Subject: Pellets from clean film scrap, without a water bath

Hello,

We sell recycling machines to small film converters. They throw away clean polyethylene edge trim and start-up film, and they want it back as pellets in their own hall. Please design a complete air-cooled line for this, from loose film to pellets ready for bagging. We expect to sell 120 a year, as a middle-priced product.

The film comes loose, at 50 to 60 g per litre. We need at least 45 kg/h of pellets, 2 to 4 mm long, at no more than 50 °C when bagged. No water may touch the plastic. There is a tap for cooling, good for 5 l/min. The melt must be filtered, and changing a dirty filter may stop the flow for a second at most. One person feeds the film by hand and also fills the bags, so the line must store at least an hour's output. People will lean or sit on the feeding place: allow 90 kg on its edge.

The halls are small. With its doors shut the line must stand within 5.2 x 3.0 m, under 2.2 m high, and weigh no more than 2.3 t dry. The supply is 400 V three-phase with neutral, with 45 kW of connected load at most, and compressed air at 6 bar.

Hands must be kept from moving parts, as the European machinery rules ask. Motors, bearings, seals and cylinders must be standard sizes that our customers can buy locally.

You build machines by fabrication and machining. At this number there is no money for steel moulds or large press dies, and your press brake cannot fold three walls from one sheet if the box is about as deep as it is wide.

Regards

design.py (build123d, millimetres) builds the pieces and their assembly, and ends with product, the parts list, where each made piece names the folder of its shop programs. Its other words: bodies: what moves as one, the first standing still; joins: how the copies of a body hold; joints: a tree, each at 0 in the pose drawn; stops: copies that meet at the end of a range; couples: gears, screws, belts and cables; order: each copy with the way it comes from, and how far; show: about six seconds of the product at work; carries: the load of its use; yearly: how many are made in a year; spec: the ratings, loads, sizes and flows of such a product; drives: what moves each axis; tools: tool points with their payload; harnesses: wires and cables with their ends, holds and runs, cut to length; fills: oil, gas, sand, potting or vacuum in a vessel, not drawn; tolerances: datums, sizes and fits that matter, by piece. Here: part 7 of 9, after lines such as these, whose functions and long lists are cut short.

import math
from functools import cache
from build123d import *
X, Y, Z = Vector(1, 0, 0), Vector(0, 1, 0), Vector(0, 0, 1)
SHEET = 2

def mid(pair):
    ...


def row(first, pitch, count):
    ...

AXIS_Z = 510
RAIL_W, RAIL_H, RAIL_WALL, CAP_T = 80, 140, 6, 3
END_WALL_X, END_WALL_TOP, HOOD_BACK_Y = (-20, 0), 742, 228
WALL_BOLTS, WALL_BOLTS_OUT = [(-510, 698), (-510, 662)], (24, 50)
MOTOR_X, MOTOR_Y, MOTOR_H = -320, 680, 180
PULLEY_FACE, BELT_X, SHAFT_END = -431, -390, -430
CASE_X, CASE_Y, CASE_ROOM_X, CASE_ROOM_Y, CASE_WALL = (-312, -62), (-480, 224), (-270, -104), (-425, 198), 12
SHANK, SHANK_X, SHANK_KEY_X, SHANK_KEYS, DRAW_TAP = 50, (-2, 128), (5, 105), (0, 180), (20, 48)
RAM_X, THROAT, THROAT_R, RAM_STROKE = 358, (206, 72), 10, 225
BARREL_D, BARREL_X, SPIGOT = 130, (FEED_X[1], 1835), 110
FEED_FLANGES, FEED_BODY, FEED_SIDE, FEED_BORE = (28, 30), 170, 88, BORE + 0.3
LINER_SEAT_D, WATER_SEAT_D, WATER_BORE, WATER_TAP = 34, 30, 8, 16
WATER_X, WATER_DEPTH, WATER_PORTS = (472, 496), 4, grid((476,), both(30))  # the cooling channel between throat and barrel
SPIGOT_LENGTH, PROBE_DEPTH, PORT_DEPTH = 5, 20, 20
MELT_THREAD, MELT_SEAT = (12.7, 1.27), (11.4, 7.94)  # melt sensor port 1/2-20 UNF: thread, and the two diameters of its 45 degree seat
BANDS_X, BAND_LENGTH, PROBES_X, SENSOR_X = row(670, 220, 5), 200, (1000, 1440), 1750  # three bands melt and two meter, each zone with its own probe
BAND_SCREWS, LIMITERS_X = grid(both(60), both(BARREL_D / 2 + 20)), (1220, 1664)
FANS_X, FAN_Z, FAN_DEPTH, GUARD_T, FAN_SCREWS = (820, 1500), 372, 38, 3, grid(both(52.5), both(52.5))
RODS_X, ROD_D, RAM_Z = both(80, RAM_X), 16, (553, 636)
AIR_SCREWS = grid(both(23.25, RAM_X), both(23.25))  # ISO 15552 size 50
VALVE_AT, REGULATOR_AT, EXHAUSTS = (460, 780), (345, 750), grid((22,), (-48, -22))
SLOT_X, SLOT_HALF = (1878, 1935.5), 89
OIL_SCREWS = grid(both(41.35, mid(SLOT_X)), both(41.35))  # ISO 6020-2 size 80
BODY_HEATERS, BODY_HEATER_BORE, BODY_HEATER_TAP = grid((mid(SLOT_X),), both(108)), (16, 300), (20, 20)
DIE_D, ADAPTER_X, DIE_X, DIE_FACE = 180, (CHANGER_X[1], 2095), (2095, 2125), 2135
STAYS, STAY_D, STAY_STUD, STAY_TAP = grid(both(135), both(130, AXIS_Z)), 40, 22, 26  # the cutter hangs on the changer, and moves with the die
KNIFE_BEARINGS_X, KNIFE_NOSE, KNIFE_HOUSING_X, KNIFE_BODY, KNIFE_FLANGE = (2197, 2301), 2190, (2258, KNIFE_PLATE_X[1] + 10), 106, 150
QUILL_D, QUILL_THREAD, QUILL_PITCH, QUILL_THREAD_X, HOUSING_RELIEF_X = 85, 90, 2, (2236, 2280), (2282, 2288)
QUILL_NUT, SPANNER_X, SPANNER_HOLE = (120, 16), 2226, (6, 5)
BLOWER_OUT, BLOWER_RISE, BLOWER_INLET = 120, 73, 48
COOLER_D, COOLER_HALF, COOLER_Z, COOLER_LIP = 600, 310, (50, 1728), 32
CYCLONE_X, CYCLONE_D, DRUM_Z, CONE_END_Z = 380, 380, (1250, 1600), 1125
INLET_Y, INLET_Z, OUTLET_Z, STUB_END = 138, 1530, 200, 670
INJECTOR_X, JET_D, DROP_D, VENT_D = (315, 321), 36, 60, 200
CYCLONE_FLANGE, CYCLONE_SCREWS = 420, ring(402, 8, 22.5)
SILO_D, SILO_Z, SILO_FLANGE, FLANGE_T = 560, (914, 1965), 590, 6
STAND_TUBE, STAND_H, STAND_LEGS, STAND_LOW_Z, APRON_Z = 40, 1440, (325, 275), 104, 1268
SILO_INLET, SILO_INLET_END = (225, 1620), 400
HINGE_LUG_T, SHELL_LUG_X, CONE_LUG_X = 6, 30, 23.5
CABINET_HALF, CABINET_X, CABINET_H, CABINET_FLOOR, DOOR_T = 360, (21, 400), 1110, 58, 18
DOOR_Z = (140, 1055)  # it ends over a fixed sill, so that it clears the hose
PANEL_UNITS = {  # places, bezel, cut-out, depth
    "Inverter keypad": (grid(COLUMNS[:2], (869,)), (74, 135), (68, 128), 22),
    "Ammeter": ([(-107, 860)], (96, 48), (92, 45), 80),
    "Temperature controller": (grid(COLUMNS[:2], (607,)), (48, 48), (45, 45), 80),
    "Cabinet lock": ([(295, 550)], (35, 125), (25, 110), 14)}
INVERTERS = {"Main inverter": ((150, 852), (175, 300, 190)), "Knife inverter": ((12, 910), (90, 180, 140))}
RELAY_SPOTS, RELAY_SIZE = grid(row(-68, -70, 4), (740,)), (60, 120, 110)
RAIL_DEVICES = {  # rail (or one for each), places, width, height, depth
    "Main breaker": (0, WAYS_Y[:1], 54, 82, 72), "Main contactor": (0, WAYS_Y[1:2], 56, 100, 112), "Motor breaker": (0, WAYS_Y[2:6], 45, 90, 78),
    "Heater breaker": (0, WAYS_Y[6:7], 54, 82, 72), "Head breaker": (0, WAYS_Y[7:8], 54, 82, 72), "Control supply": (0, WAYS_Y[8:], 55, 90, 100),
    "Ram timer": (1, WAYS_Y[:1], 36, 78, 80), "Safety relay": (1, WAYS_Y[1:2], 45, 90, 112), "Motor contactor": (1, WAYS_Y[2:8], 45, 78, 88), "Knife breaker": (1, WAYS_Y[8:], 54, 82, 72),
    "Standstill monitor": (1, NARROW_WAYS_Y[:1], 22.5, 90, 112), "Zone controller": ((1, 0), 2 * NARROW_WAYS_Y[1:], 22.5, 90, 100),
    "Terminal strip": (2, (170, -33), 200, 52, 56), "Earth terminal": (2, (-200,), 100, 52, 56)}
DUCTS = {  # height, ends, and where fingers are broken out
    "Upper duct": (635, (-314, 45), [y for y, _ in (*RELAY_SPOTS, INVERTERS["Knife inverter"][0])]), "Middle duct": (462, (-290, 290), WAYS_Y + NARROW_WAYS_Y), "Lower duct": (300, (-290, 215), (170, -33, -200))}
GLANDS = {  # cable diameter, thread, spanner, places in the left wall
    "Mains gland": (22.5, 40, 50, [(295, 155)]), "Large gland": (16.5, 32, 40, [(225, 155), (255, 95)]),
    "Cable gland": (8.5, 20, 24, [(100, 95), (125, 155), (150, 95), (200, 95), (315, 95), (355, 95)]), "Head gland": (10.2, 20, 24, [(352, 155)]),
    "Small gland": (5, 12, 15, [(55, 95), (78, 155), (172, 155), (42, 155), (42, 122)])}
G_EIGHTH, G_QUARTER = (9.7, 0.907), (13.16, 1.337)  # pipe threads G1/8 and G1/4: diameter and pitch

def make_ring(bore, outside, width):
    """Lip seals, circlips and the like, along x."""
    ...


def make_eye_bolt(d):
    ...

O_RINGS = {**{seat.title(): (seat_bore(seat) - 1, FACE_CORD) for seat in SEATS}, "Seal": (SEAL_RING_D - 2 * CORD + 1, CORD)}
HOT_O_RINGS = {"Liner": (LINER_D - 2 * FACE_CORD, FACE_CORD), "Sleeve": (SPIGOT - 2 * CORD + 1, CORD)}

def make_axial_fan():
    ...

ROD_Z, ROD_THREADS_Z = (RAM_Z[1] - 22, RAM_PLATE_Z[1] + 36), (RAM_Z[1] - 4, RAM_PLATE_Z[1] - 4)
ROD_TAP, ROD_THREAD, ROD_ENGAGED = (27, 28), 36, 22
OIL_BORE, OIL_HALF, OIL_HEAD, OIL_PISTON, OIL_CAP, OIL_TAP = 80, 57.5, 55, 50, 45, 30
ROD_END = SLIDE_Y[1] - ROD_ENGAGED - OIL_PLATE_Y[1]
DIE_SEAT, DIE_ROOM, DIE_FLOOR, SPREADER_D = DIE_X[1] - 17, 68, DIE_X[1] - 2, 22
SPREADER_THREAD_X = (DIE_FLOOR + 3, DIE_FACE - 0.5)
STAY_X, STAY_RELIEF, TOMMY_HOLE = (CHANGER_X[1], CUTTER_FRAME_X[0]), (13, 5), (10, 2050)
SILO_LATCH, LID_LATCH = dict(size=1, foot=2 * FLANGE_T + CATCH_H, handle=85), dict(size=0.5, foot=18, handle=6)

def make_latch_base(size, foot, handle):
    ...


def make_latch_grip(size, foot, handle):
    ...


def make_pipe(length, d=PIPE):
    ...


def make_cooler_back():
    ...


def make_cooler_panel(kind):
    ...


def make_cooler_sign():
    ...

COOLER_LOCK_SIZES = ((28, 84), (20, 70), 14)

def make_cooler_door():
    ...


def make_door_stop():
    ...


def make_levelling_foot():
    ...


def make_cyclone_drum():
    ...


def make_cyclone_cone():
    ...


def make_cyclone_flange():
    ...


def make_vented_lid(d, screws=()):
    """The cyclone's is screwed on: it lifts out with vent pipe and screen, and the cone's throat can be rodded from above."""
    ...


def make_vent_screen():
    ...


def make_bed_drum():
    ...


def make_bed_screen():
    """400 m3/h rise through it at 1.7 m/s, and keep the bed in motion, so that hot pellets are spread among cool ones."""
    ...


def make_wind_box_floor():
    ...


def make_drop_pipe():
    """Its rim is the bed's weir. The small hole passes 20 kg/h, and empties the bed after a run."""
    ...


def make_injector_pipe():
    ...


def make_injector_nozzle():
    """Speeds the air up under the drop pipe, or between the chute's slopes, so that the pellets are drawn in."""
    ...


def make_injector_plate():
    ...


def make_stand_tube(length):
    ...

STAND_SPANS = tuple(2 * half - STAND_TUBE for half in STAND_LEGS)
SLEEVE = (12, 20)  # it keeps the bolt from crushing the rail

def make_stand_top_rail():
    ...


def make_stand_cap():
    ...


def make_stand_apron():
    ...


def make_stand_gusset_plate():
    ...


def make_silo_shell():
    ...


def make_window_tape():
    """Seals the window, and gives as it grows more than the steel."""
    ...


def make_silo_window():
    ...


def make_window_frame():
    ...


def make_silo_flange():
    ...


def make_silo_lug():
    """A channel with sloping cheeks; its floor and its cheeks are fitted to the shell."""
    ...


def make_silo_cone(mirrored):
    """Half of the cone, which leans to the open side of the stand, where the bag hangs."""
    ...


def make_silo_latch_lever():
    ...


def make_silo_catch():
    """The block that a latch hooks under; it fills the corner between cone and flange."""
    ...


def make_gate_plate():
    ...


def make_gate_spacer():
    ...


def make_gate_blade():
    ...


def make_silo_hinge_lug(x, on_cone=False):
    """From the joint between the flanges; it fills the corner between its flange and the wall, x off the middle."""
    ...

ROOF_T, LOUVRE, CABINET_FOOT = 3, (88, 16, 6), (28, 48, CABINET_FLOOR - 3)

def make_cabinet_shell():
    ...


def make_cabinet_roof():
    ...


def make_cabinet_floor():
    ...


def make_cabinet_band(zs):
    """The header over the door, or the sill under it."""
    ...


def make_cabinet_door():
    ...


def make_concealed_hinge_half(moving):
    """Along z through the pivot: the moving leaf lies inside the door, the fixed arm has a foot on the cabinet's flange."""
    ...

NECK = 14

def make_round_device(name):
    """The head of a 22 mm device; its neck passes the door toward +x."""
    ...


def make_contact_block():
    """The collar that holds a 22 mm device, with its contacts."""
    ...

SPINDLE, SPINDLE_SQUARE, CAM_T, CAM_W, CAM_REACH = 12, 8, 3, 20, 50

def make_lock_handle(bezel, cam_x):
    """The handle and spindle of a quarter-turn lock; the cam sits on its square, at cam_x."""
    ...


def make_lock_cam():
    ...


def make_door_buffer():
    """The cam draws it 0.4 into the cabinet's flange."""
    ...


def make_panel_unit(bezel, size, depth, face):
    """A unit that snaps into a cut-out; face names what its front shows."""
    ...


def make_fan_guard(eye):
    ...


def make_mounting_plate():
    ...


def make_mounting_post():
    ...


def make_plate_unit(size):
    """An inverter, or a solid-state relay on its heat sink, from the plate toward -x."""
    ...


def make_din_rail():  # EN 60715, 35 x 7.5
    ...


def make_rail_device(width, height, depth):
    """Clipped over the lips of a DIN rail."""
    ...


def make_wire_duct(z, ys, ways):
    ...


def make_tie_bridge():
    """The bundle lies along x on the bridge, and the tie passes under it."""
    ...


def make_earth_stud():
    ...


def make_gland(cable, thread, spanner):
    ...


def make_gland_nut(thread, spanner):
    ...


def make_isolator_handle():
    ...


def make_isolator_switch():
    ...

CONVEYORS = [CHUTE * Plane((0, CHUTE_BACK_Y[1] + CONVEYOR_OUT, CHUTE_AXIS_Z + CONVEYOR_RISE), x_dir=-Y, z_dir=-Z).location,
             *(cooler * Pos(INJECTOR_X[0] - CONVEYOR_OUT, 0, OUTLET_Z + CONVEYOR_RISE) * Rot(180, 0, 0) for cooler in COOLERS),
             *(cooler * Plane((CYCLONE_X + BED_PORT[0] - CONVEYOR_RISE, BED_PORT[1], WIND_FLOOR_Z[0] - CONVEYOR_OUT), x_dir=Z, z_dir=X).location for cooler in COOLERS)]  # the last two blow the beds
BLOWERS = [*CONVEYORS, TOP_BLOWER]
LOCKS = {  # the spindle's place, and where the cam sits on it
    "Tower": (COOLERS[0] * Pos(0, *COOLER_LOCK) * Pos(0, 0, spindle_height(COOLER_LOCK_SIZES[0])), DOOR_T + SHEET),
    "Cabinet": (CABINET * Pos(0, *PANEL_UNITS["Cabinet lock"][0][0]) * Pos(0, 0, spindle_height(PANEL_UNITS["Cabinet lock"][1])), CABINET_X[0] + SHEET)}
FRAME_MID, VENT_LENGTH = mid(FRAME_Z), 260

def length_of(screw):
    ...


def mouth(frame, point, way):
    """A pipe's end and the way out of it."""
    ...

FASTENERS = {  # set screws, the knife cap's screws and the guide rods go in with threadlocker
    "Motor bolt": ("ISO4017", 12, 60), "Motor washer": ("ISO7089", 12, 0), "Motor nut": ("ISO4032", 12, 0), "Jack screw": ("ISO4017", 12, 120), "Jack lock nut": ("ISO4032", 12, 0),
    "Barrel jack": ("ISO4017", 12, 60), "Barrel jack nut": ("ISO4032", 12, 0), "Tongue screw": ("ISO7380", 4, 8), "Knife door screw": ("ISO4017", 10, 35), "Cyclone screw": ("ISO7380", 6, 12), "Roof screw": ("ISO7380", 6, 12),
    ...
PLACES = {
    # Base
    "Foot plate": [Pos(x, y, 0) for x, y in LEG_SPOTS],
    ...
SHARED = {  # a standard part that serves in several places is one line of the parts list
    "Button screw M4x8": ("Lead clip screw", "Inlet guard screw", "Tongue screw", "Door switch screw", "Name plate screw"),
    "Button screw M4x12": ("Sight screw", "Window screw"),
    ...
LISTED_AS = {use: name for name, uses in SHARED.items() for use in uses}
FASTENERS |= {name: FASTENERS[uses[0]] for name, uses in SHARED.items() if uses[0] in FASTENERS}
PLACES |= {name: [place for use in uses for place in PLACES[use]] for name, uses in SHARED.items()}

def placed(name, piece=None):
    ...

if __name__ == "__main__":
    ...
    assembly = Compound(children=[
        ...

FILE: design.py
        *placed("Tower back", make_cooler_back()),  # Tower back
        *placed("Tower front panel", make_cooler_panel("front")),  # Tower front panel
        *placed("Tower side panel", make_cooler_panel("side")),  # Tower side panel
        *placed("Tower sign", make_cooler_sign()),  # Tower sign
        *placed("Tower door", make_cooler_door()),  # Tower door
        *placed("Tower door stop", make_door_stop()),  # Tower door stop
        *placed("Tower lock", make_panel_unit(*COOLER_LOCK_SIZES, "lock")),  # Tower lock
        *placed("Tower lock handle", make_lock_handle(COOLER_LOCK_SIZES[0], LOCKS["Tower"][1])),  # Tower lock handle
        *placed("Levelling foot", make_levelling_foot()),  # Levelling foot
        *placed("Cyclone drum", make_cyclone_drum()),  # Cyclone drum
        *placed("Cyclone cone", make_cyclone_cone()),  # Cyclone cone
        *placed("Cyclone flange", make_cyclone_flange()),  # Cyclone flange
        *placed("Cyclone lid", make_vented_lid(CYCLONE_FLANGE, CYCLONE_SCREWS)),  # Cyclone lid
        *placed("Vent pipe", make_pipe(VENT_LENGTH, VENT_D)),  # Vent pipe
        *placed("Vent screen", make_vent_screen()),  # Vent screen
        *placed("Cyclone inlet", make_pipe(STUB_END - CYCLONE_X)),  # Cyclone inlet
        *placed("Drop pipe", make_drop_pipe()),  # Drop pipe
        *placed("Bed drum", make_bed_drum()),  # Bed drum
        *placed("Bed screen", make_bed_screen()),  # Bed screen
        *placed("Wind box floor", make_wind_box_floor()),  # Wind box floor
        *placed("Injector pipe", make_injector_pipe()),  # Injector pipe
        *placed("Injector nozzle", make_injector_nozzle()),  # Injector nozzle
        *placed("Injector plate", make_injector_plate()),  # Injector plate
        *placed("Stand leg", make_stand_tube(STAND_H - 2 * CAP_T)),  # Stand leg
        *placed("Stand cap", make_stand_cap()),  # Stand cap
        *placed("Stand top rail", make_stand_top_rail()),  # Stand top rail
        *placed("Bolt sleeve", make_ring(*SLEEVE, STAND_TUBE)),  # Bolt sleeve
        *placed("Stand low rail", make_stand_tube(STAND_SPANS[1])),  # Stand low rail
        *placed("Stand tie", make_stand_tube(STAND_SPANS[0])),  # Stand tie
        *placed("Stand apron", make_stand_apron()),  # Stand apron
        *placed("Foot gusset", make_stand_gusset_plate()),  # Foot gusset
        *placed("Silo shell", make_silo_shell()),  # Silo shell
        *placed("Silo lid", make_vented_lid(SILO_D)),  # Silo lid
        *placed("Silo inlet", make_pipe(SILO_INLET_END)),  # Silo inlet
        *placed("Window tape", make_window_tape()),  # Window tape
        *placed("Silo window", make_silo_window()),  # Silo window
        *placed("Window frame", make_window_frame()),  # Window frame
        *placed("Window nut"),  # Window nut
        *placed("Silo flange", make_silo_flange()),  # Silo flange
        *placed("Silo lug", make_silo_lug()),  # Silo lug
        *placed("Silo bolt"),  # Silo bolt
        *placed("Right silo cone half", make_silo_cone(False)),  # Right silo cone half
        *placed("Left silo cone half", make_silo_cone(True)),  # Left silo cone half
        *placed("Gate plate", make_gate_plate()),  # Gate plate
        *placed("Gate spacer", make_gate_spacer()),  # Gate spacer
        *placed("Gate blade", make_gate_blade()),  # Gate blade
        *placed("Spout", make_pipe(58)),  # Spout
        *placed("Silo hinge lug", make_silo_hinge_lug(SHELL_LUG_X)),  # Silo hinge lug
        *placed("Cone hinge lug", make_silo_hinge_lug(CONE_LUG_X, True)),  # Cone hinge lug
        *placed("Silo hinge bolt"),  # Silo hinge bolt
        *placed("Silo hinge nut"),  # Silo hinge nut
        *placed("Silo catch", make_silo_catch()),  # Silo catch
        *placed("Silo latch base", make_latch_base(**SILO_LATCH)),  # Silo latch base
        *placed("Silo latch lever", make_silo_latch_lever()),  # Silo latch lever
        *placed("Silo latch grip", make_latch_grip(**SILO_LATCH)),  # Silo latch grip
        *placed("Cabinet shell", make_cabinet_shell()),  # Cabinet shell
        *placed("Cabinet roof", make_cabinet_roof()),  # Cabinet roof
        *placed("Cabinet floor", make_cabinet_floor()),  # Cabinet floor
        *placed("Cabinet header", make_cabinet_band((DOOR_Z[1] + 3, CABINET_H - ROOF_T))),  # Cabinet header
        *placed("Cabinet sill", make_cabinet_band((CABINET_FLOOR, DOOR_Z[0] - 2))),  # Cabinet sill
        *placed("Cabinet door", make_cabinet_door()),  # Cabinet door
        *placed("Cabinet hinge pin half", make_concealed_hinge_half(False)),  # Cabinet hinge pin half
        *placed("Cabinet hinge eye half", make_concealed_hinge_half(True)),  # Cabinet hinge eye half
        *placed("Cabinet eye bolt", make_eye_bolt(8)),  # Cabinet eye bolt
        *placed("Cabinet eye nut"),  # Cabinet eye nut
        *placed("Power lamp", make_round_device("Power lamp")),  # Power lamp
        *placed("Alarm lamp", make_round_device("Alarm lamp")),  # Alarm lamp
        *placed("Emergency stop", make_round_device("Emergency stop")),  # Emergency stop
        *placed("Speed knob", make_round_device("Speed knob")),  # Speed knob
        *placed("Start stop button", make_round_device("Start stop button")),  # Start stop button
        *placed("Slide switch", make_round_device("Slide switch")),  # Slide switch
        *placed("Selector switch", make_round_device("Selector switch")),  # Selector switch
        *placed("Contact block", make_contact_block()),  # Contact block
        *placed("Inverter keypad", make_panel_unit(*PANEL_UNITS["Inverter keypad"][1:], "keypad")),  # Inverter keypad
        *placed("Ammeter", make_panel_unit(*PANEL_UNITS["Ammeter"][1:], "meter")),  # Ammeter
        *placed("Temperature controller", make_panel_unit(*PANEL_UNITS["Temperature controller"][1:], "meter")),  # Temperature controller
        *placed("Cabinet lock", make_panel_unit(*PANEL_UNITS["Cabinet lock"][1:], "lock")),  # Cabinet lock
        *placed("Cabinet lock handle", make_lock_handle(PANEL_UNITS["Cabinet lock"][1], LOCKS["Cabinet"][1])),  # Cabinet lock handle
        *placed("Lock cam", make_lock_cam()),  # Lock cam
        *placed("Cam screw"),  # Cam screw
        *placed("Door buffer", make_door_buffer()),  # Door buffer
        *placed("Cabinet fan", make_axial_fan()),  # Cabinet fan
        *placed("Fan guard", make_fan_guard(4)),  # Fan guard
        *placed("Mounting post", make_mounting_post()),  # Mounting post
        *placed("Mounting plate", make_mounting_plate()),  # Mounting plate
        *placed("Main inverter", make_plate_unit(INVERTERS["Main inverter"][1])),  # Main inverter
        *placed("Knife inverter", make_plate_unit(INVERTERS["Knife inverter"][1])),  # Knife inverter
        *placed("Solid state relay", make_plate_unit(RELAY_SIZE)),  # Solid state relay
        *placed("DIN rail", make_din_rail()),  # DIN rail
        *placed("Upper duct", make_wire_duct(*DUCTS["Upper duct"])),  # Upper duct
        *placed("Middle duct", make_wire_duct(*DUCTS["Middle duct"])),  # Middle duct
        *placed("Lower duct", make_wire_duct(*DUCTS["Lower duct"])),  # Lower duct
        *placed("Main breaker", make_rail_device(*RAIL_DEVICES["Main breaker"][2:])),  # Main breaker
        *placed("Main contactor", make_rail_device(*RAIL_DEVICES["Main contactor"][2:])),  # Main contactor
        *placed("Motor breaker", make_rail_device(*RAIL_DEVICES["Motor breaker"][2:])),  # Motor breaker
        *placed("Heater breaker", make_rail_device(*RAIL_DEVICES["Heater breaker"][2:])),  # Heater breaker
        *placed("Head breaker", make_rail_device(*RAIL_DEVICES["Head breaker"][2:])),  # Head breaker
        *placed("Knife breaker", make_rail_device(*RAIL_DEVICES["Knife breaker"][2:])),  # Knife breaker
        *placed("Control supply", make_rail_device(*RAIL_DEVICES["Control supply"][2:])),  # Control supply
        *placed("Motor contactor", make_rail_device(*RAIL_DEVICES["Motor contactor"][2:])),  # Motor contactor
        *placed("Safety relay", make_rail_device(*RAIL_DEVICES["Safety relay"][2:])),  # Safety relay
        *placed("Standstill monitor", make_rail_device(*RAIL_DEVICES["Standstill monitor"][2:])),  # Standstill monitor
        *placed("Zone controller", make_rail_device(*RAIL_DEVICES["Zone controller"][2:])),  # Zone controller
        *placed("Ram timer", make_rail_device(*RAIL_DEVICES["Ram timer"][2:])),  # Ram timer
        *placed("Terminal strip", make_rail_device(*RAIL_DEVICES["Terminal strip"][2:])),  # Terminal strip
        *placed("Earth terminal", make_rail_device(*RAIL_DEVICES["Earth terminal"][2:])),  # Earth terminal
        *placed("Mains gland", make_gland(*GLANDS["Mains gland"][:3])),  # Mains gland
        *placed("Mains gland nut", make_gland_nut(*GLANDS["Mains gland"][1:3])),  # Mains gland nut
        *placed("Large gland", make_gland(*GLANDS["Large gland"][:3])),  # Large gland
        *placed("Large gland nut", make_gland_nut(*GLANDS["Large gland"][1:3])),  # Large gland nut
        *placed("Cable gland", make_gland(*GLANDS["Cable gland"][:3])),  # Cable gland
        *placed("Head gland", make_gland(*GLANDS["Head gland"][:3])),  # Head gland
        *placed("Cable gland nut", make_gland_nut(*GLANDS["Cable gland"][1:3])),  # Cable gland nut
        *placed("Small gland", make_gland(*GLANDS["Small gland"][:3])),  # Small gland
        *placed("Small gland nut", make_gland_nut(*GLANDS["Small gland"][1:3])),  # Small gland nut
        *placed("Tie bridge", make_tie_bridge()),  # Tie bridge
        *placed("Earth stud", make_earth_stud()),  # Earth stud
        *placed("Earth nut"),  # Earth nut
        *placed("Isolator handle", make_isolator_handle()),  # Isolator handle
        *placed("Isolator switch", make_isolator_switch()),  # Isolator switch
        *placed("Button screw M4x8"),  # Button screw M4x8
        *placed("Button screw M4x12"),  # Button screw M4x12
        *placed("Button screw M5x10"),  # Button screw M5x10
        *placed("Button screw M6x12"),  # Button screw M6x12
        *placed("Hex screw M8x16"),  # Hex screw M8x16
        *placed("Socket screw M12x45"),  # Socket screw M12x45
        *placed("Clinch nut M4"),  # Clinch nut M4
        *placed("Clinch nut M5"),  # Clinch nut M5
        *placed("Clinch nut M6"),  # Clinch nut M6
        *placed("Nut M10"),  # Nut M10
        *placed("Nut M12"),  # Nut M12
    ])


# ---------------------------------------------------------------- the product

STEEL, DC01, C45, SS304, IRON, DUCTILE = "mild steel S235", "steel DC01", "steel C45", "stainless steel 304", "cast iron", "ductile iron"
ALLOY, GEAR_STEEL, NITRIDING, BRONZE = "alloy steel 42CrMo4", "nitriding steel 31CrMoV9", "nitriding steel 41CrAlMo7", "bronze CuSn12"
GREY, DARK, YELLOW, BLACK = "#7a7eaa paint", "#45465e paint", "#f8d832 paint", "#26242c paint"
BRIGHT, BLACKENED, ZINC, CHROME, STAINLESS = "steel", "blackened steel", "zinc steel", "chrome", "stainless steel"
RUBBER, PLASTIC, LIGHT = "black rubber", "black plastic", "#d4d4d0 plastic"


def made(name, material, finish, **more):
    return {"folder": name.lower().replace(" ", "_"), "material": material, "finish": finish, **more}


def bought(what, finish, grams=None, **more):
    return {"bought": what, "finish": finish, **({"grams": grams} if grams else {}), **more}


def male(d, pitch, start, end):
    return {"male": True, "d": d, "pitch": pitch, "from": [0, 0, start], "to": [0, 0, end]}


def along_x(thread):
    """The same thread on a piece whose axis is x."""
    return thread | {end: thread[end][::-1] for end in ("from", "to")}


def female(d, pitch, start, end):
    return {"male": False, "d": d, "pitch": pitch, "from": list(start), "to": list(end)}


NECK_THREAD = along_x(male(22, 1, NECK, 0))
COLLAR_THREAD = female(22, 1, (SHEET, 0, 0), (NECK + 2, 0, 0))
SPINDLE_THREADS = {door: [female(5, 0.8, (x + CAM_T - 0.2, 0, 0), (x - 8, 0, 0))] for door, (_, x) in LOCKS.items()}
GUARD_THREADS = [female(4, 0.7, (x, -BLOWER_INLET, z), (x, -42, z)) for x, z in FAN_SCREWS]

PIECES = {
    "Foot plate": made("Foot plate", STEEL, GREY),
    "Leg": made("Leg", STEEL, GREY),
    "Drive rail": made("Drive rail", STEEL, GREY),
    "Drive end tube": made("Drive end tube", STEEL, GREY),
    "Base rail": made("Base rail", STEEL, GREY),
    "Cross member": made("Cross member", STEEL, GREY),
    "Tube cap": made("Tube cap", STEEL, GREY),
    "Gearbox bed": made("Gearbox bed", STEEL, GREY),
    "End wall": made("End wall", STEEL, GREY),
    "Motor bearer": made("Motor bearer", STEEL, GREY),
    "Bearer cap": made("Bearer cap", STEEL, GREY),
    "Motor plate": made("Motor plate", STEEL, GREY),
    "Jack lug": made("Jack lug", STEEL, GREY),
    "Barrel saddle": made("Barrel saddle", STEEL, GREY),
    "Head stand": made("Head stand", STEEL, GREY),
    "Stool cheek": made("Stool cheek", STEEL, GREY),
    "Stool plate": made("Stool plate", STEEL, GREY),
    "Stand gusset": made("Stand gusset", STEEL, GREY),
    "Fan bracket": made("Fan bracket", STEEL, GREY),
    "Pack shelf": made("Pack shelf", STEEL, GREY),
    "Eye bolt": bought("eye bolt DIN 580 M12", ZINC, 180, threads=[male(12, 1.75, 0, -20)]),
    "Main motor": bought("induction motor IEC 180M B3 18.5 kW 400 V 1470 rpm", GREY, 162000),
    "Main motor shaft": bought("induction motor IEC 180M B3 18.5 kW 400 V 1470 rpm", BRIGHT, 3600, threads=[female(16, 2, (SHAFT_END - MOTOR_X, 0, 0), (SHAFT_END - MOTOR_X + 38, 0, 0))]),
    "Motor pulley": made("Motor pulley", IRON, BLACKENED),
    "Gearbox pulley": made("Gearbox pulley", IRON, BLACKENED),
    "Pulley key": bought("parallel key DIN 6885 A 14x9x70", BRIGHT, 66),
    "Pulley washer": made("Pulley washer", STEEL, ZINC),
    **{name: bought(f"serrated lock washer DIN 6798 A M{d}", ZINC, material="spring steel") for name, d in (("Pulley lock washer", 16), ("Lock washer M5", 5), ("Blower lock washer", 6))},
    "Main belt": bought("banded V-belt 3/SPB 2900", RUBBER, 2200, material="rubber"),
    "Lower gear case": made("Lower gear case", IRON, GREY),
    "Upper gear case": made("Upper gear case", IRON, GREY),
    "Split dowel": bought("ISO2338 10x30", BRIGHT),
    "Foot dowel": bought("ISO2338 16x35", BRIGHT),
    "Large hatch gasket": made("Large hatch gasket", "rubber NBR", RUBBER),
    "Small hatch gasket": made("Small hatch gasket", "rubber NBR", RUBBER),
    "Large hatch": made("Large hatch", STEEL, GREY),
    "Small hatch": made("Small hatch", STEEL, GREY),
    "Breather": bought("filler breather M20x1.5", CHROME, 90, threads=[male(20, 1.5, 0, -12)]),
    "Oil level glass": bought("oil level glass M20x1.5", "brass", 40, threads=[male(20, 1.5, 0, -11)]),
    "Oil plug": bought("magnetic drain plug M20x1.5", ZINC, 65, threads=[male(20, 1.5, 0, -11)]),
    "Input shaft": made("Input shaft", GEAR_STEEL, BRIGHT),
    "Middle shaft": made("Middle shaft", GEAR_STEEL, BRIGHT),
    "Middle wheel": made("Middle wheel", GEAR_STEEL, BRIGHT),
    "Middle key": bought("parallel key DIN 6885 A 16x10x50", BRIGHT, 58),
    "Output shaft": made("Output shaft", ALLOY, BRIGHT),
    "Output wheel": made("Output wheel", GEAR_STEEL, BRIGHT),
    "Output key": bought("parallel key DIN 6885 A 25x14x80", BRIGHT, 205),
    "Output spacer": made("Output spacer", C45, BRIGHT),
    "Input bearing inner": bought("BEARING 6210", BRIGHT),
    "Input bearing outer": bought("BEARING 6210", BRIGHT),
    "Middle bearing inner": bought("BEARING 6310", BRIGHT),
    "Middle bearing outer": bought("BEARING 6310", BRIGHT),
    "Output bearing inner": bought("BEARING 6218", BRIGHT),
    "Output bearing outer": bought("BEARING 6218", BRIGHT),
    "Input cap": made("Input cap", C45, GREY),
    "Input end cap": made("Input end cap", C45, GREY),
    "Middle cap": made("Middle cap", C45, GREY),
    "Output cap": made("Output cap", C45, GREY),
    **{f"{name} O-ring": bought(f"ORING {bore}x{cord}", RUBBER, material="rubber NBR") for name, (bore, cord) in O_RINGS.items()},
    "Input seal": bought("radial lip seal NBR 50x68x8", RUBBER, 25, material="rubber NBR"),
    "Output seal": bought("radial lip seal NBR 90x110x12", RUBBER, 60, material="rubber NBR"),
    "Thrust housing": made("Thrust housing", DUCTILE, GREY),
    "Thrust bearing inner": bought("spherical roller thrust bearing 29416 E 80x170x54, 670 kN", BRIGHT, 3600),
    "Thrust bearing outer": bought("spherical roller thrust bearing 29416 E 80x170x54, 670 kN", BRIGHT, 2000),
    "Thrust ring": made("Thrust ring", ALLOY, BRIGHT),
    "Seal ring": made("Seal ring", C45, BRIGHT),
    "Thrust seal": bought("radial lip seal FKM 110x130x12", RUBBER, 75, material="rubber FKM"),
    "Oil way O-ring": bought("O-ring FKM 12x2", RUBBER, 1, material="rubber FKM"),
    "Guard wall": made("Guard wall", STEEL, GREY),
    "Guard floor": made("Guard floor", DC01, GREY),
    "Hood skin": made("Hood skin", DC01, GREY),
    "Hood rim": made("Hood rim", STEEL, GREY),
    "Hood top": made("Hood top", STEEL, GREY),
    "Hood back": made("Hood back", DC01, GREY),
    "Hood bracket": made("Hood bracket", STEEL, GREY, threads=[female(12, 1.75, (END_WALL_X[0], y, z), (END_WALL_X[0] - 12, y, z)) for y, z in WALL_BOLTS]),
    "Wall pad": made("Wall pad", STEEL, GREY),
    "Drive panel": made("Drive panel", DC01, YELLOW),
    "Panel rib": made("Panel rib", DC01, YELLOW),
    "Panel baffle": made("Panel baffle", DC01, YELLOW),
    "Panel spacer": made("Panel spacer", STEEL, YELLOW),
    "Slot cover": made("Slot cover", STEEL, GREY),
    "Hub collar": made("Hub collar", STEEL, GREY),
    "Shaft cover": made("Shaft cover", STEEL, BLACK),
    "Tray arm": made("Tray arm", STEEL, GREY),
    "Service strip": made("Service strip", DC01, YELLOW),
    "Feed housing": made("Feed housing", "cast iron GJL-300", DARK, threads=[female(*G_QUARTER, (x, FEED_SIDE, z), (x, FEED_SIDE - WATER_TAP + 2, z)) for x, z in WATER_PORTS]),
    "Feed liner": made("Feed liner", NITRIDING, BRIGHT),
    **{f"{name} O-ring": bought(f"ORING {bore}x{cord}", RUBBER, material=f"rubber {compound}") for (name, (bore, cord)), compound in zip(HOT_O_RINGS.items(), ("FKM", "FFKM"))},
    "Water fitting": bought("push-in fitting G1/4 for hose 10, brass, with sealing ring", "brass", 30, material="brass", threads=[male(*G_QUARTER, 0, -9)]),
    "Barrel": made("Barrel", NITRIDING, BLACKENED, threads=[female(*MELT_THREAD, *(tuple(SENSOR_X * X + r * way) for r in (BARREL_D / 2, BARREL_D / 2 - PORT_DEPTH + 2))) for way in (Y, -Z)]),
    "Extruder screw": made("Extruder screw", NITRIDING, BRIGHT, threads=[female(20, 2.5, (SHANK_X[0], 0, 0), (SHANK_X[0] + DRAW_TAP[1], 0, 0))]),
    "Screw key": bought("parallel key DIN 6885 A 14x9x100", BRIGHT, 95),
    "Draw washer": made("Draw washer", C45, ZINC),
    "Barrel heater": bought("two-piece ceramic band heater 130x200 230 V 2 kW", STAINLESS, 1300, threads=[female(6, 1, (x, 1, z), (x, 9, z)) for x, z in BAND_SCREWS]),
    "Heater front half": bought("two-piece ceramic band heater 130x200 230 V 2 kW", STAINLESS, 1100),
    "Thermocouple": bought("thermocouple type K M8", STAINLESS, 40, threads=[male(8, 1.25, 0, -16)]),
    "Heat limiter": bought("thermal cut-out 280 C with manual reset, M8", STAINLESS, 35, threads=[male(8, 1.25, 0, -16)]),
    "Pressure sensor": bought("melt pressure sensor 350 bar 24 V 1/2-20 UNF", STAINLESS, 250, threads=[male(*MELT_THREAD, 0, 4 - PORT_DEPTH)]),
    "Rupture plug": bought("extruder rupture plug 350 bar 1/2-20 UNF", STAINLESS, 35, threads=[male(*MELT_THREAD, 0, 4 - PORT_DEPTH)]),
    "Barrel fan": bought("axial fan 120x38 230 V 22 W, all metal", BLACK, 550),
    "Tower base": made("Tower base", STEEL, GREY),
    "Left tower side": made("Left tower side", STEEL, GREY),
    "Right tower side": made("Right tower side", STEEL, GREY),
    "Tower wall": made("Tower wall", STEEL, GREY),
    "Tower sill": made("Tower sill", STEEL, GREY),
    "Tower roof": made("Tower roof", STEEL, GREY),
    "Ram cylinder plate": made("Ram cylinder plate", STEEL, GREY),
    "Guide bush": made("Guide bush", BRONZE, "bronze"),
    "Guide rod": made("Guide rod", C45, CHROME, threads=[male(12, 1.75, ROD_THREADS_Z[0], ROD_Z[0]), male(16, 2, ROD_Z[1], ROD_THREADS_Z[1])]),
    "Ram": made("Ram", C45, BRIGHT, threads=[female(12, 1.75, (x - RAM_X, 0, RAM_Z[1]), (x - RAM_X, 0, RAM_Z[1] - 24)) for x in RODS_X] + [female(16, 1.5, (0, 0, RAM_Z[1]), (0, 0, RAM_Z[1] - 35))]),
    "Ram cylinder": bought("air cylinder ISO 15552 50x250 with reed switches, throttles and pilot check", "aluminium", 1750, threads=[female(8, 1.25, (x - RAM_X, y, 0), (x - RAM_X, y, 16)) for x, y in AIR_SCREWS]),
    "Ram piston": bought("air cylinder ISO 15552 50x250 with reed switches, throttles and pilot check", CHROME, 1010, threads=[male(16, 1.5, -37 - RAM_STROKE, -69 - RAM_STROKE)]),
    "Ram lock nut": bought("ISO4035 M16x1.5", ZINC),
    "Air valve": bought("solenoid valve 5/2 G1/4 24 V 3 W", "aluminium", 320, threads=[female(*G_EIGHTH, (22, y, z), (14, y, z)) for y, z in EXHAUSTS]),
    "Air silencer": bought("sintered exhaust silencer G1/8", "bronze", 10, threads=[male(*G_EIGHTH, 0, -6)]),
    "Filter regulator": bought("filter regulator G1/4 with gauge and dump valve", BLACK, 380),
    "Feed stop box": bought("emergency stop station 24 V, one button", "#f8d832 plastic", 110),
    "Feed stop button": bought("emergency stop station 24 V, one button", "#e02838 plastic", 75),
    "Cover hoop": made("Cover hoop", STEEL, BLACK),
    "Barrel shroud": made("Barrel shroud", DC01, BLACK),
    "Insulation board": bought("calcium silicate insulating board 900x160x10, 1000 C", "#e6e2d6 paint", 1230),
    "Front cover": made("Front cover", DC01, GREY),
    "Cover filler": made("Cover filler", DC01, GREY),
    "Rear cover": made("Rear cover", DC01, GREY),
    "Name plate": made("Name plate", "aluminium 5052-H32", "black paint"),
    "Tray pan": made("Tray pan", STEEL, GREY),
    "Tray end": made("Tray end", STEEL, GREY),
    "Tray back": made("Tray back", STEEL, GREY),
    "Changer body": made("Changer body", ALLOY, "#c8c6c4 paint"),
    "Body heater": bought("screw-in cartridge heater 16x300 M20x1.5 230 V 1.25 kW", STAINLESS, 380, threads=[male(BODY_HEATER_TAP[0], 1.5, 0, 6 - BODY_HEATER_TAP[1])]),
    "Sealing sleeve": made("Sealing sleeve", BRONZE, "bronze"),
    "Back-up ring": bought("scarf-cut back-up ring PEEK 105.2x110x1.4, 260 C", "#c8b48c plastic", 2, material="PEEK", flexible=True),
    "Sleeve spring": bought("disc spring 109.8x78x1.25, 3.45 high, Inconel 718", BRIGHT, 45, material="spring steel"),
    "Slide plate": made("Slide plate", ALLOY, BLACKENED),
    "Breaker plate": made("Breaker plate", ALLOY, BRIGHT),
    "Screen pack": bought("screen pack 95, 20/60/20 mesh stainless", STAINLESS, 30),
    "Screen ring": bought("internal retaining ring 96, spring steel clip", BLACKENED, 26, material="spring steel"),
    "Breaker pin": bought("spring pin ISO 8752 4x12", "blackened steel", 1, material="spring steel"),
    "Cartridge heater": bought("cartridge heater 12x400 230 V 300 W", STAINLESS, 230),
    "Changer cap": made("Changer cap", STEEL, "#e0403c paint"),
    "Head terminal box": bought("closed heater terminal box with glands and ceramic blocks 400 V 25 A", "#c8c6c4 paint", 380),
    "Lead clip": bought("steel P-clip 6", STAINLESS, 2, material=SS304),
    "Tie tube": made("Tie tube", STEEL, ZINC),
    "Oil cylinder plate": made("Oil cylinder plate", STEEL, GREY),
    "Changer cylinder": bought("hydraulic cylinder ISO 6020-2 80/36x215, 160 bar, cushioned, FKM seals", BLACK, 15000, threads=[female(16, 2, (x - mid(SLOT_X), 0, z), (x - mid(SLOT_X), OIL_TAP, z)) for x, z in OIL_SCREWS]),
    "Changer piston": bought("hydraulic cylinder ISO 6020-2 80/36x215, 160 bar, cushioned, FKM seals", CHROME, 5500, threads=[{"male": True, "d": ROD_TAP[0], "pitch": 2, "from": [0, ROD_END + ROD_THREAD, 0], "to": [0, ROD_END, 0]}]),
    "Rod lock nut": bought("ISO4035 M27x2", ZINC),
    "Power pack": bought("hydraulic power pack 1.5 kW 400 V 160 bar 4.5 l/min with tank, relief, 6 l accumulator, dump valve and 4/3 valve", GREY, 52000),
    "Changer guard": made("Changer guard", STEEL, GREY),
    "Changer guard front": made("Changer guard front", STEEL, GREY),
    "Changer door": made("Changer door", STEEL, GREY),
    "Door switch": bought("coded magnetic safety switch 24 V 2 A, two contacts, 30 N holding magnet, stainless, 105 C", STAINLESS, 170),
    "Door switch actuator": bought("coded actuator for magnetic safety switch, stainless", STAINLESS, 150),
    "Lead grommet": bought("silicone grommet 5.7 for a 12 hole in 2 sheet", "red rubber", 1, material="silicone", flexible=True),
    "Junction box": bought("steel junction box IP65 with glands and 48 terminals 400 V", LIGHT, 6000),
    "Die adapter": made("Die adapter", ALLOY, BLACKENED),
    "Die plate": made("Die plate", "tool steel H13", BRIGHT, threads=[female(10, 1.5, (DIE_FLOOR, 0, 0), (DIE_FACE, 0, 0))]),
    "Spreader": made("Spreader", ALLOY, BRIGHT, threads=[along_x(male(10, 1.5, *SPREADER_THREAD_X[::-1]))]),
    "Die heater": bought("ceramic band heater 180x70 230 V 1.5 kW with clamp screws and two probe holes", BLACK, 1300),
    "Cutter box": made("Cutter box", STEEL, GREY),
    "Knife plate": made("Knife plate", STEEL, GREY),
    "Cutter stay": made("Cutter stay", "stainless steel 303", STAINLESS, threads=[along_x(male(16, 2, STAY_X[0] - STAY_RELIEF[1], STAY_X[0] - STAY_STUD))]),
    "Cutter frame": made("Cutter frame", STEEL, GREY),
    "Barrel hinge pin half": bought("weld-on barrel hinge 20x100 with stop, lift-off", GREY, 165, material=STEEL),
    "Barrel hinge eye half": bought("weld-on barrel hinge 20x100 with stop, lift-off", GREY, 100, material=STEEL),
    "Swing washer": bought("swing C-washer DIN 6371 size 10", BLACKENED, 115, material=C45),
    "Shoulder screw": bought("slotted shoulder screw DIN 923 M6x10", BLACKENED, 9, material=STEEL, threads=[male(6, 1, 0, -9)]),
    "Knife housing": made("Knife housing", IRON, GREY, threads=[female(QUILL_THREAD, QUILL_PITCH, (KNIFE_HOUSING_X[0], 0, 0), (HOUSING_RELIEF_X[0], 0, 0))]),
    "Knife quill": made("Knife quill", C45, BLACKENED, threads=[along_x(male(QUILL_THREAD, QUILL_PITCH, *QUILL_THREAD_X[::-1]))]),
    "Quill lock nut": bought("slotted lock nut DIN 981 KM18 M90x2", BRIGHT, 556, threads=[female(QUILL_THREAD, QUILL_PITCH, (0, 0, 0), (-QUILL_NUT[1], 0, 0))]),
    "Knife housing cap": made("Knife housing cap", C45, ZINC),
    "Knife seal": bought("radial lip seal FKM 30x42x7", RUBBER, 10, material="rubber FKM"),
    "Knife shaft": made("Knife shaft", C45, BRIGHT),
    "Knife bearing inner": bought("BEARING 6206", BRIGHT),
    "Knife bearing outer": bought("BEARING 6206", BRIGHT),
    "Wave washer": bought("wave washer 61x53x0.6 for bearing 6206, 200 N at 3 high", BLACKENED, 4, material="spring steel", flexible=True),
    "Knife bearing spacer": made("Knife bearing spacer", C45, BRIGHT),
    "Knife key": bought("parallel key DIN 6885 A 8x7x20", BRIGHT, 8),
    "Knife hub": made("Knife hub", C45, BRIGHT),
    "Knife pin": bought("ISO2338 4x10", BRIGHT),
    "Knife": made("Knife", "high-speed steel M2", BRIGHT),
    "Knife pulley": made("Knife pulley", IRON, BLACKENED),
    "Knife belt": bought("banded V-belt 2/SPZ 875", RUBBER, 160, material="rubber"),
    "Knife motor": bought("induction motor IEC 90S B5 1.1 kW 400 V 1400 rpm", GREY, 15600),
    "Knife motor shaft": bought("induction motor IEC 90S B5 1.1 kW 400 V 1400 rpm", BRIGHT, 380),
    "Knife belt guard": made("Knife belt guard", DC01, GREY),
    "Cutter lid": made("Cutter lid", DC01, GREY),
    "Sight pane": made("Sight pane", "PC", "clear"),
    "Sight ring": made("Sight ring", SS304, STAINLESS),
    "Hinge pin half": bought("weld-on hinge 12x60", GREY, 45, material=STEEL),
    "Hinge eye half": bought("weld-on hinge 12x60", GREY, 35, material=STEEL),
    "Lid latch base": bought("toggle latch 45, weld-on", STAINLESS, 30, material=SS304),
    "Lid latch lever": bought("toggle latch 45, weld-on", STAINLESS, 20, material=SS304),
    "Lid keeper": made("Lid keeper", STEEL, GREY),
    "Lid interlock": bought("guard-locking safety switch 24 V 8 W, spring to lock, 1000 N", "red plastic", 280),
    "Lid tongue": bought("angled tongue for the guard-locking switch", STAINLESS, 30, material=SS304),
    "Air duct": made("Air duct", STEEL, BLACK),
    "Duct floor": made("Duct floor", STEEL, BLACK),
    "Duct front": made("Duct front", STEEL, BLACK),
    "Duct back": made("Duct back", STEEL, BLACK),
    "Quench pipe": made("Quench pipe", SS304, STAINLESS),
    "Duct stay": made("Duct stay", STEEL, BLACK),
    "Blower": bought("multi-blade blower with motor 0.25 kW 400 V 2800 rpm 600 Pa, thermal cut-out", BLACK, 6500, material="aluminium A380", threads=GUARD_THREADS),
    "Blower impeller": bought("multi-blade blower with motor 0.25 kW 400 V 2800 rpm 600 Pa, thermal cut-out", BLACKENED, 850),
    "Conveying blower": bought("high-pressure blower with EC motor 0.75 kW 400 V 6000 rpm, 280 m3/h at 4.2 kPa", GREY, 16500, material="aluminium A380", threads=GUARD_THREADS),
    "Conveying impeller": bought("high-pressure blower with EC motor 0.75 kW 400 V 6000 rpm, 280 m3/h at 4.2 kPa", "aluminium", 1300),
    "Inlet guard": bought("wire fan guard 120", BLACK, 45),
    "Lamp base": bought("gooseneck machine lamp 24 V 5 W with friction swivel", CHROME, 90, threads=[male(10, 1.5, 0, -14)]),
    "Lamp arm": bought("gooseneck machine lamp 24 V 5 W with friction swivel", BLACK, 420),
    "Chute collar": made("Chute collar", SS304, STAINLESS),
    "Chute trough": made("Chute trough", SS304, STAINLESS),
    "Chute nose": made("Chute nose", SS304, STAINLESS),
    "Chute back": made("Chute back", SS304, STAINLESS),
    "Chute slope": made("Chute slope", SS304, STAINLESS),
    "Feed pipe": made("Feed pipe", SS304, STAINLESS),
    "Chute pipe": made("Chute pipe", SS304, STAINLESS),
    "Hose stop": made("Hose stop", SS304, STAINLESS),
    "Floor hose": bought("wire-ribbed PU conveying hose 76, floor run", "#d5d9e0 plastic", 6000, material="TPU", flexible=True),
    "Link hose": bought("wire-ribbed PU conveying hose 76, link run", "#d5d9e0 plastic", 1600, material="TPU", flexible=True),
    "Silo hose": bought("wire-ribbed PU conveying hose 76, silo run", "#d5d9e0 plastic", 1600, material="TPU", flexible=True),
    "Hose clamp": bought("worm-drive hose clip 80-100", STAINLESS, 45, material=SS304, flexible=True),
    "First tower shell": made("First tower shell", DC01, GREY),
    "Second tower shell": made("Second tower shell", DC01, GREY),
    "Tower far wall": made("Tower far wall", DC01, GREY),
    "Tower floor": made("Tower floor", STEEL, GREY),
    "Tower deck": made("Tower deck", STEEL, GREY),
    "Tower top": made("Tower top", DC01, GREY),
    "Roof lug": made("Roof lug", STEEL, GREY),
    "Tower back": made("Tower back", DC01, GREY),
    "Tower front panel": made("Tower front panel", DC01, GREY),
    "Tower side panel": made("Tower side panel", DC01, GREY),
    "Tower sign": made("Tower sign", DC01, YELLOW),
    "Tower door": made("Tower door", DC01, GREY),
    "Tower door stop": made("Tower door stop", DC01, GREY),
    "Tower lock": bought("quarter-turn lock 28x84 with detent", "aluminium", 75),
    "Tower lock handle": bought("quarter-turn lock 28x84 with detent", CHROME, 35, threads=SPINDLE_THREADS["Tower"]),
    "Levelling foot": bought("levelling foot 60 M12", ZINC, 200, threads=[male(12, 1.75, COOLER_Z[0] + 25, 18)]),
    "Cyclone drum": made("Cyclone drum", SS304, STAINLESS),
    "Cyclone cone": made("Cyclone cone", SS304, STAINLESS),
    "Cyclone flange": made("Cyclone flange", SS304, STAINLESS),
    "Cyclone lid": made("Cyclone lid", SS304, STAINLESS),
    "Vent pipe": made("Vent pipe", SS304, STAINLESS),
    "Vent screen": bought("slotted screen disc 200, 1.5 mm slots, stainless", STAINLESS, 150, material=SS304),
    "Cyclone inlet": made("Cyclone inlet", SS304, STAINLESS),

    "Drop pipe": made("Drop pipe", SS304, STAINLESS),
    "Bed drum": made("Bed drum", SS304, STAINLESS),
    "Bed screen": bought("slotted screen disc 297 with a 60 hole, 1 mm slots, stainless", STAINLESS, 750, material=SS304),
    "Wind box floor": made("Wind box floor", SS304, STAINLESS),
    "Injector pipe": made("Injector pipe", SS304, STAINLESS),
    "Injector nozzle": made("Injector nozzle", SS304, STAINLESS),
    "Injector plate": made("Injector plate", SS304, STAINLESS),
    "Stand leg": made("Stand leg", STEEL, GREY),
    "Stand cap": made("Stand cap", STEEL, GREY),
    "Stand top rail": made("Stand top rail", STEEL, GREY),
    "Bolt sleeve": made("Bolt sleeve", STEEL, GREY),
    "Stand low rail": made("Stand low rail", STEEL, GREY),
    "Stand tie": made("Stand tie", STEEL, GREY),
    "Stand apron": made("Stand apron", DC01, GREY),
    "Foot gusset": made("Foot gusset", STEEL, GREY),
    "Silo shell": made("Silo shell", SS304, STAINLESS),
    "Silo lid": made("Silo lid", SS304, STAINLESS),
    "Silo inlet": made("Silo inlet", SS304, STAINLESS),
    "Window tape": bought("double-sided acrylic foam tape 15x1", LIGHT, material="foam"),
    "Silo window": made("Silo window", "PC", "clear"),
    "Window frame": made("Window frame", SS304, STAINLESS),
    "Silo flange": made("Silo flange", SS304, STAINLESS),
    "Silo lug": made("Silo lug", SS304, STAINLESS),
    "Right silo cone half": made("Right silo cone half", SS304, STAINLESS),
    "Left silo cone half": made("Left silo cone half", SS304, STAINLESS),
    "Gate plate": made("Gate plate", SS304, STAINLESS),
    "Gate spacer": made("Gate spacer", SS304, STAINLESS),
    "Gate blade": made("Gate blade", SS304, STAINLESS),
    "Spout": made("Spout", SS304, STAINLESS),
    "Silo hinge lug": made("Silo hinge lug", SS304, STAINLESS),
    "Cone hinge lug": made("Cone hinge lug", SS304, STAINLESS),
    "Silo catch": made("Silo catch", SS304, STAINLESS),
    "Silo latch base": bought("toggle clamp 160, weld-on", STAINLESS, 180, material=SS304),
    "Silo latch lever": bought("toggle clamp 160, weld-on", STAINLESS, 140, material=SS304),
    "Silo latch grip": bought("push-on handle grip 13x10x45", "#d8303a plastic", material="TPE"),
    "Cabinet shell": made("Cabinet shell", DC01, GREY),
    "Cabinet roof": made("Cabinet roof", STEEL, GREY),
    "Cabinet floor": made("Cabinet floor", DC01, GREY),
    "Cabinet header": made("Cabinet header", DC01, GREY),
    "Cabinet sill": made("Cabinet sill", DC01, GREY),
    "Cabinet door": made("Cabinet door", DC01, GREY),
    "Cabinet hinge pin half": bought("concealed weld-on hinge 9x60", GREY, 30, material=STEEL),
    "Cabinet hinge eye half": bought("concealed weld-on hinge 9x60", GREY, 25, material=STEEL),
    "Cabinet eye bolt": bought("eye bolt DIN 580 M8", ZINC, 60, threads=[male(8, 1.25, 0, -13)]),
    "Power lamp": bought("pilot lamp 22 mm yellow 24 V", "#f0c860 plastic", 30, threads=[NECK_THREAD]),
    "Alarm lamp": bought("pilot lamp with buzzer 22 mm red 24 V", "#e02838 plastic", 30, threads=[NECK_THREAD]),
    "Emergency stop": bought("emergency stop button 22 mm", "#e02838 plastic", 30, threads=[NECK_THREAD]),
    "Speed knob": bought("potentiometer 22 mm 10 kohm", PLASTIC, 30, threads=[NECK_THREAD]),
    "Start stop button": bought("twin push button 22 mm", "#30b088 plastic", 30, threads=[NECK_THREAD]),
    "Slide switch": bought("key switch 22 mm, three positions, spring return to the middle, where the key comes out", PLASTIC, 35, threads=[NECK_THREAD]),
    "Selector switch": bought("selector switch 22 mm", PLASTIC, 30, threads=[NECK_THREAD]),
    "Contact block": bought("collar with contact block for 22 mm devices 24 V", PLASTIC, 45, threads=[COLLAR_THREAD]),
    "Inverter keypad": bought("remote keypad for inverter", PLASTIC, 130),
    "Ammeter": bought("digital ammeter 96x48 230 V", PLASTIC, 220),
    "Temperature controller": bought("PID temperature controller 48x48 230 V type K with soak timer", PLASTIC, 150),
    "Cabinet lock": bought("quarter-turn lock 35x125 with detent", "aluminium", 170),
    "Cabinet lock handle": bought("quarter-turn lock 35x125 with detent", CHROME, 70, threads=SPINDLE_THREADS["Cabinet"]),
    "Lock cam": made("Lock cam", STEEL, ZINC),
    "Door buffer": bought("self-adhesive rubber buffer 16x20", RUBBER, material="rubber EPDM"),
    "Cabinet fan": bought("axial fan 120x38 230 V 22 W", BLACK, 550),
    "Fan guard": bought("wire fan guard 120 with M4 eyes", CHROME, 45, threads=[female(4, 0.7, (x, y, 0), (x, y, GUARD_T)) for x, y in FAN_SCREWS]),
    "Mounting post": made("Mounting post", STEEL, GREY),
    "Mounting plate": made("Mounting plate", "galvanised steel DX51D", ZINC),
    "Main inverter": bought("compact frequency inverter 18.5 kW 400 V 38 A, 97% efficient, with its own fan, 50 free above and below", PLASTIC, 6500),
    "Knife inverter": bought("frequency inverter 1.5 kW 400 V 4 A, 96% efficient, with its own fan", PLASTIC, 1400),
    "Solid state relay": bought("three-phase solid state relay 400 V 25 A on heat sink", "aluminium", 700),
    "DIN rail": bought("DIN rail 35x7.5, 610 long", ZINC, 200),
    "Upper duct": bought("slotted wiring duct 44x100, upper", LIGHT, material="PVC"),
    "Middle duct": bought("slotted wiring duct 44x100, middle", LIGHT, material="PVC"),
    "Lower duct": bought("slotted wiring duct 44x100, lower", LIGHT, material="PVC"),
    "Main breaker": bought("circuit breaker 3-pole 400 V 63 A with rail clip", LIGHT, 380),
    "Main contactor": bought("contactor 3-pole 400 V 65 A, coil 24 V with rail clip", LIGHT, 900),
    "Motor breaker": bought("motor protection breaker 400 V 1.6-4 A with rail clip", LIGHT, 280),
    "Heater breaker": bought("circuit breaker 3-pole 400 V 20 A with rail clip", LIGHT, 350),
    "Head breaker": bought("circuit breaker 3-pole 400 V 10 A with rail clip", LIGHT, 350),
    "Knife breaker": bought("circuit breaker 3-pole 400 V 10 A with rail clip", LIGHT, 350),
    "Control supply": bought("power supply 230 V to 24 V 96 W with rail clip", LIGHT, 420),
    "Motor contactor": bought("contactor 3-pole 400 V 18 A, coil 24 V with rail clip", LIGHT, 340),
    "Safety relay": bought("safety relay 24 V with rail clip", LIGHT, 190),
    "Standstill monitor": bought("standstill monitor 24 V for 400 V motors with rail clip", LIGHT, 170),
    "Zone controller": bought("PID temperature controller 230 V type K with rail clip", LIGHT, 150),
    "Ram timer": bought("cycle timer 24 V with rail clip", LIGHT, 110),
    "Terminal strip": bought("terminal strip 24 x 6 mm2 400 V with rail clip", LIGHT, 480),
    "Earth terminal": bought("earth terminal strip 12 x 10 mm2 with rail clip", LIGHT, 300),
    "Mains gland": bought("cable gland M40x1.5", PLASTIC, material="PA6", threads=[male(40, 1.5, 0, -10)]),
    "Mains gland nut": bought("gland lock nut M40x1.5", PLASTIC, material="PA6", threads=[female(40, 1.5, (0, 0, 0), (0, 0, 6))]),
    "Large gland": bought("cable gland M32x1.5", PLASTIC, material="PA6", threads=[male(32, 1.5, 0, -10)]),
    "Large gland nut": bought("gland lock nut M32x1.5", PLASTIC, material="PA6", threads=[female(32, 1.5, (0, 0, 0), (0, 0, 6))]),
    "Cable gland": bought("cable gland M20x1.5", PLASTIC, material="PA6", threads=[male(20, 1.5, 0, -10)]),
    "Head gland": bought("cable gland M20x1.5 for 10 to 14", PLASTIC, material="PA6", threads=[male(20, 1.5, 0, -10)]),
    "Cable gland nut": bought("gland lock nut M20x1.5", PLASTIC, material="PA6", threads=[female(20, 1.5, (0, 0, 0), (0, 0, 6))]),
    "Small gland": bought("cable gland M12x1.5", PLASTIC, material="PA6", threads=[male(12, 1.5, 0, -10)]),
    "Small gland nut": bought("gland lock nut M12x1.5", PLASTIC, material="PA6", threads=[female(12, 1.5, (0, 0, 0), (0, 0, 6))]),
    "Tie bridge": bought("weld-on cable tie bridge 50x15", GREY, material=STEEL),
    "Earth stud": bought("flanged weld stud M6x16", "copper", material=STEEL, threads=[male(6, 1, 16, 1)]),
    "Isolator handle": bought("lockable isolator handle 22 mm", "#e02838 plastic", 90, threads=[NECK_THREAD]),
    "Isolator switch": bought("mains inlet terminals with load isolator 4-pole 400 V 80 A", LIGHT, 350, threads=[COLLAR_THREAD]),
    **{name: {"bought": f"{standard} M{d}" + (f"x{length}" if length else "")} for name, (standard, d, length) in FASTENERS.items() if name not in LISTED_AS},
}
for fastener, look in (("Upper wall bolt", GREY), ("Lower wall bolt", GREY), ("Hex screw M16x45", BLACKENED), ("Black screw M5x10", BLACKENED), ("Grey screw M6x12", GREY)):
    PIECES[fastener]["finish"] = look


def listed(copy):
    """A copy as the parts list names it."""
    use, _, number = copy.rpartition("-")
    if use not in LISTED_AS:
        return copy
    uses = SHARED[LISTED_AS[use]]
    return f"{LISTED_AS[use]}-{sum(len(PLACES[other]) for other in uses[:uses.index(use)]) + int(number)}"


def copies(*names):
    """A piece's name stands for all its copies, and "Leg-2" for that one."""
    return [listed(copy) for name in names for copy in ([f"{name}-{k + 1}" for k in range(len(PLACES[name]))] if name in PLACES else [name])]


def some(name, *numbers):
    return [f"{name}-{k}" for k in numbers]


def joined(kind, first, *others):
    """Joins copy to copy in turn; where one side has fewer, each of its copies takes its share of the other's."""
    joins = []
    for other in others:
        a, b = (copies(*side) if isinstance(side, list) else copies(side) for side in (first, other))
        count = max(len(a), len(b))
        joins += [[a[k * len(a) // count], b[k * len(b) // count], kind] for k in range(count)]
    return joins


def weld(first, *others):
    return joined("weld", first, *others)


def point(frame, *at):
    return [round(v, 3) for v in (frame * Pos(*at)).position]


def way(frame, direction):
    return [round(v, 6) for v in mouth(frame, (0, 0, 0), direction)[1]]


def put(names, direction=Z, travel=600, **more):
    return {"put": copies(*names) if isinstance(names, list) else copies(names), "from": list(direction), "travel": travel, **more}


def led(names, *path):
    return {"put": copies(*names) if isinstance(names, list) else copies(names), "path": [list(move) for move in path]}


def fitted(names, how):
    return {"put": copies(*names) if isinstance(names, list) else copies(names), "in_place": how}


def driven(*names, travel=None, axis=Z):
    """Steps that bring each copy along its own axis, those that come the same way together."""
    steps = {}
    for copy in copies(*names):
        name, _, number = copy.rpartition("-")
        reach = travel or (length_of(name) or 2 * FASTENERS[name][1]) + 2
        steps.setdefault((name, tuple(way(PLACES[name][int(number) - 1], axis)), reach), []).append(copy)
    return [put(together, direction, reach) for (_, direction, reach), together in steps.items()]


def reached(name, travel, *further, numbers=None):
    """Screws in a narrow place: each comes in from the side by the further moves, then along its own axis."""
    numbers = numbers or range(1, len(PLACES[name]) + 1)
    return [led(f"{name}-{k}", [travel * v for v in way(PLACES[name][k - 1], Z)], *further) for k in numbers]


def round_flange(name, travel, centre=(0, AXIS_Z), out=70):
    """Screws round an axis along x, each brought in radially."""
    outward = lambda at: Vector(0, at.position.Y - centre[0], at.position.Z - centre[1]).normalized() * out
    return [step for k, at in enumerate(PLACES[name], 1) for step in reached(name, travel, [round(v, 3) for v in outward(at)], numbers=[k])]


def group(name, *steps):
    return {"group": name, "steps": list(steps)}


def sideways(name, travel):
    """Bolts in the pockets of the gear case: down into their holes from the open side."""
    return [step for k, at in enumerate(PLACES[name], 1) for step in reached(name, travel, (math.copysign(35, at.position.X - mid(CASE_X)), 0, 0), numbers=[k])]


def capped(cap, cord, direction, *more):
    """A cap gets its O-ring and seals, and goes into its bore."""
    return [group(cap.lower(), put(cap), fitted(cord, "opened"), *more), put(f"@{cap.lower()}", direction, 300)]


def bearing(name, number, direction, travel=400):
    return put([f"{name} bearing inner-{number}", f"{name} bearing outer-{number}"], direction, travel)


def guarded_blower(k):
    """The conveying and bed blowers, then the top one."""
    unit = [f"Conveying blower-{k}", f"Conveying impeller-{k}"] if k <= len(CONVEYORS) else ["Blower", "Blower impeller"]
    return group(f"blower {k}", put(unit), *driven(f"Inlet guard-{k}", travel=30), *driven(*some("Inlet guard screw", *row(4 * k - 3, 1, 4))))


def blower_screws(k):
    numbers = row(4 * k - 3, 1, 4)
    return [*driven(*some("Blower lock washer", *numbers), travel=10), *driven(*some("Blower screw", *numbers))]


def hinge(name, moves, frame, axis, at=(0, 0, 0), on="frame", **more):
    return {"name": name, "type": "hinge", "on": on, "moves": moves, "at": point(frame, *at), "axis": way(frame, axis), **more}


def slide(name, moves, frame, axis, stroke, on="frame", **more):
    return {**hinge(name, moves, frame, axis, on=on, **more), "type": "slide", "range": [0, stroke]}


def blowers_at(turn):
    return {f"blower {k}": turn for k in range(1, len(BLOWERS) + 1)}
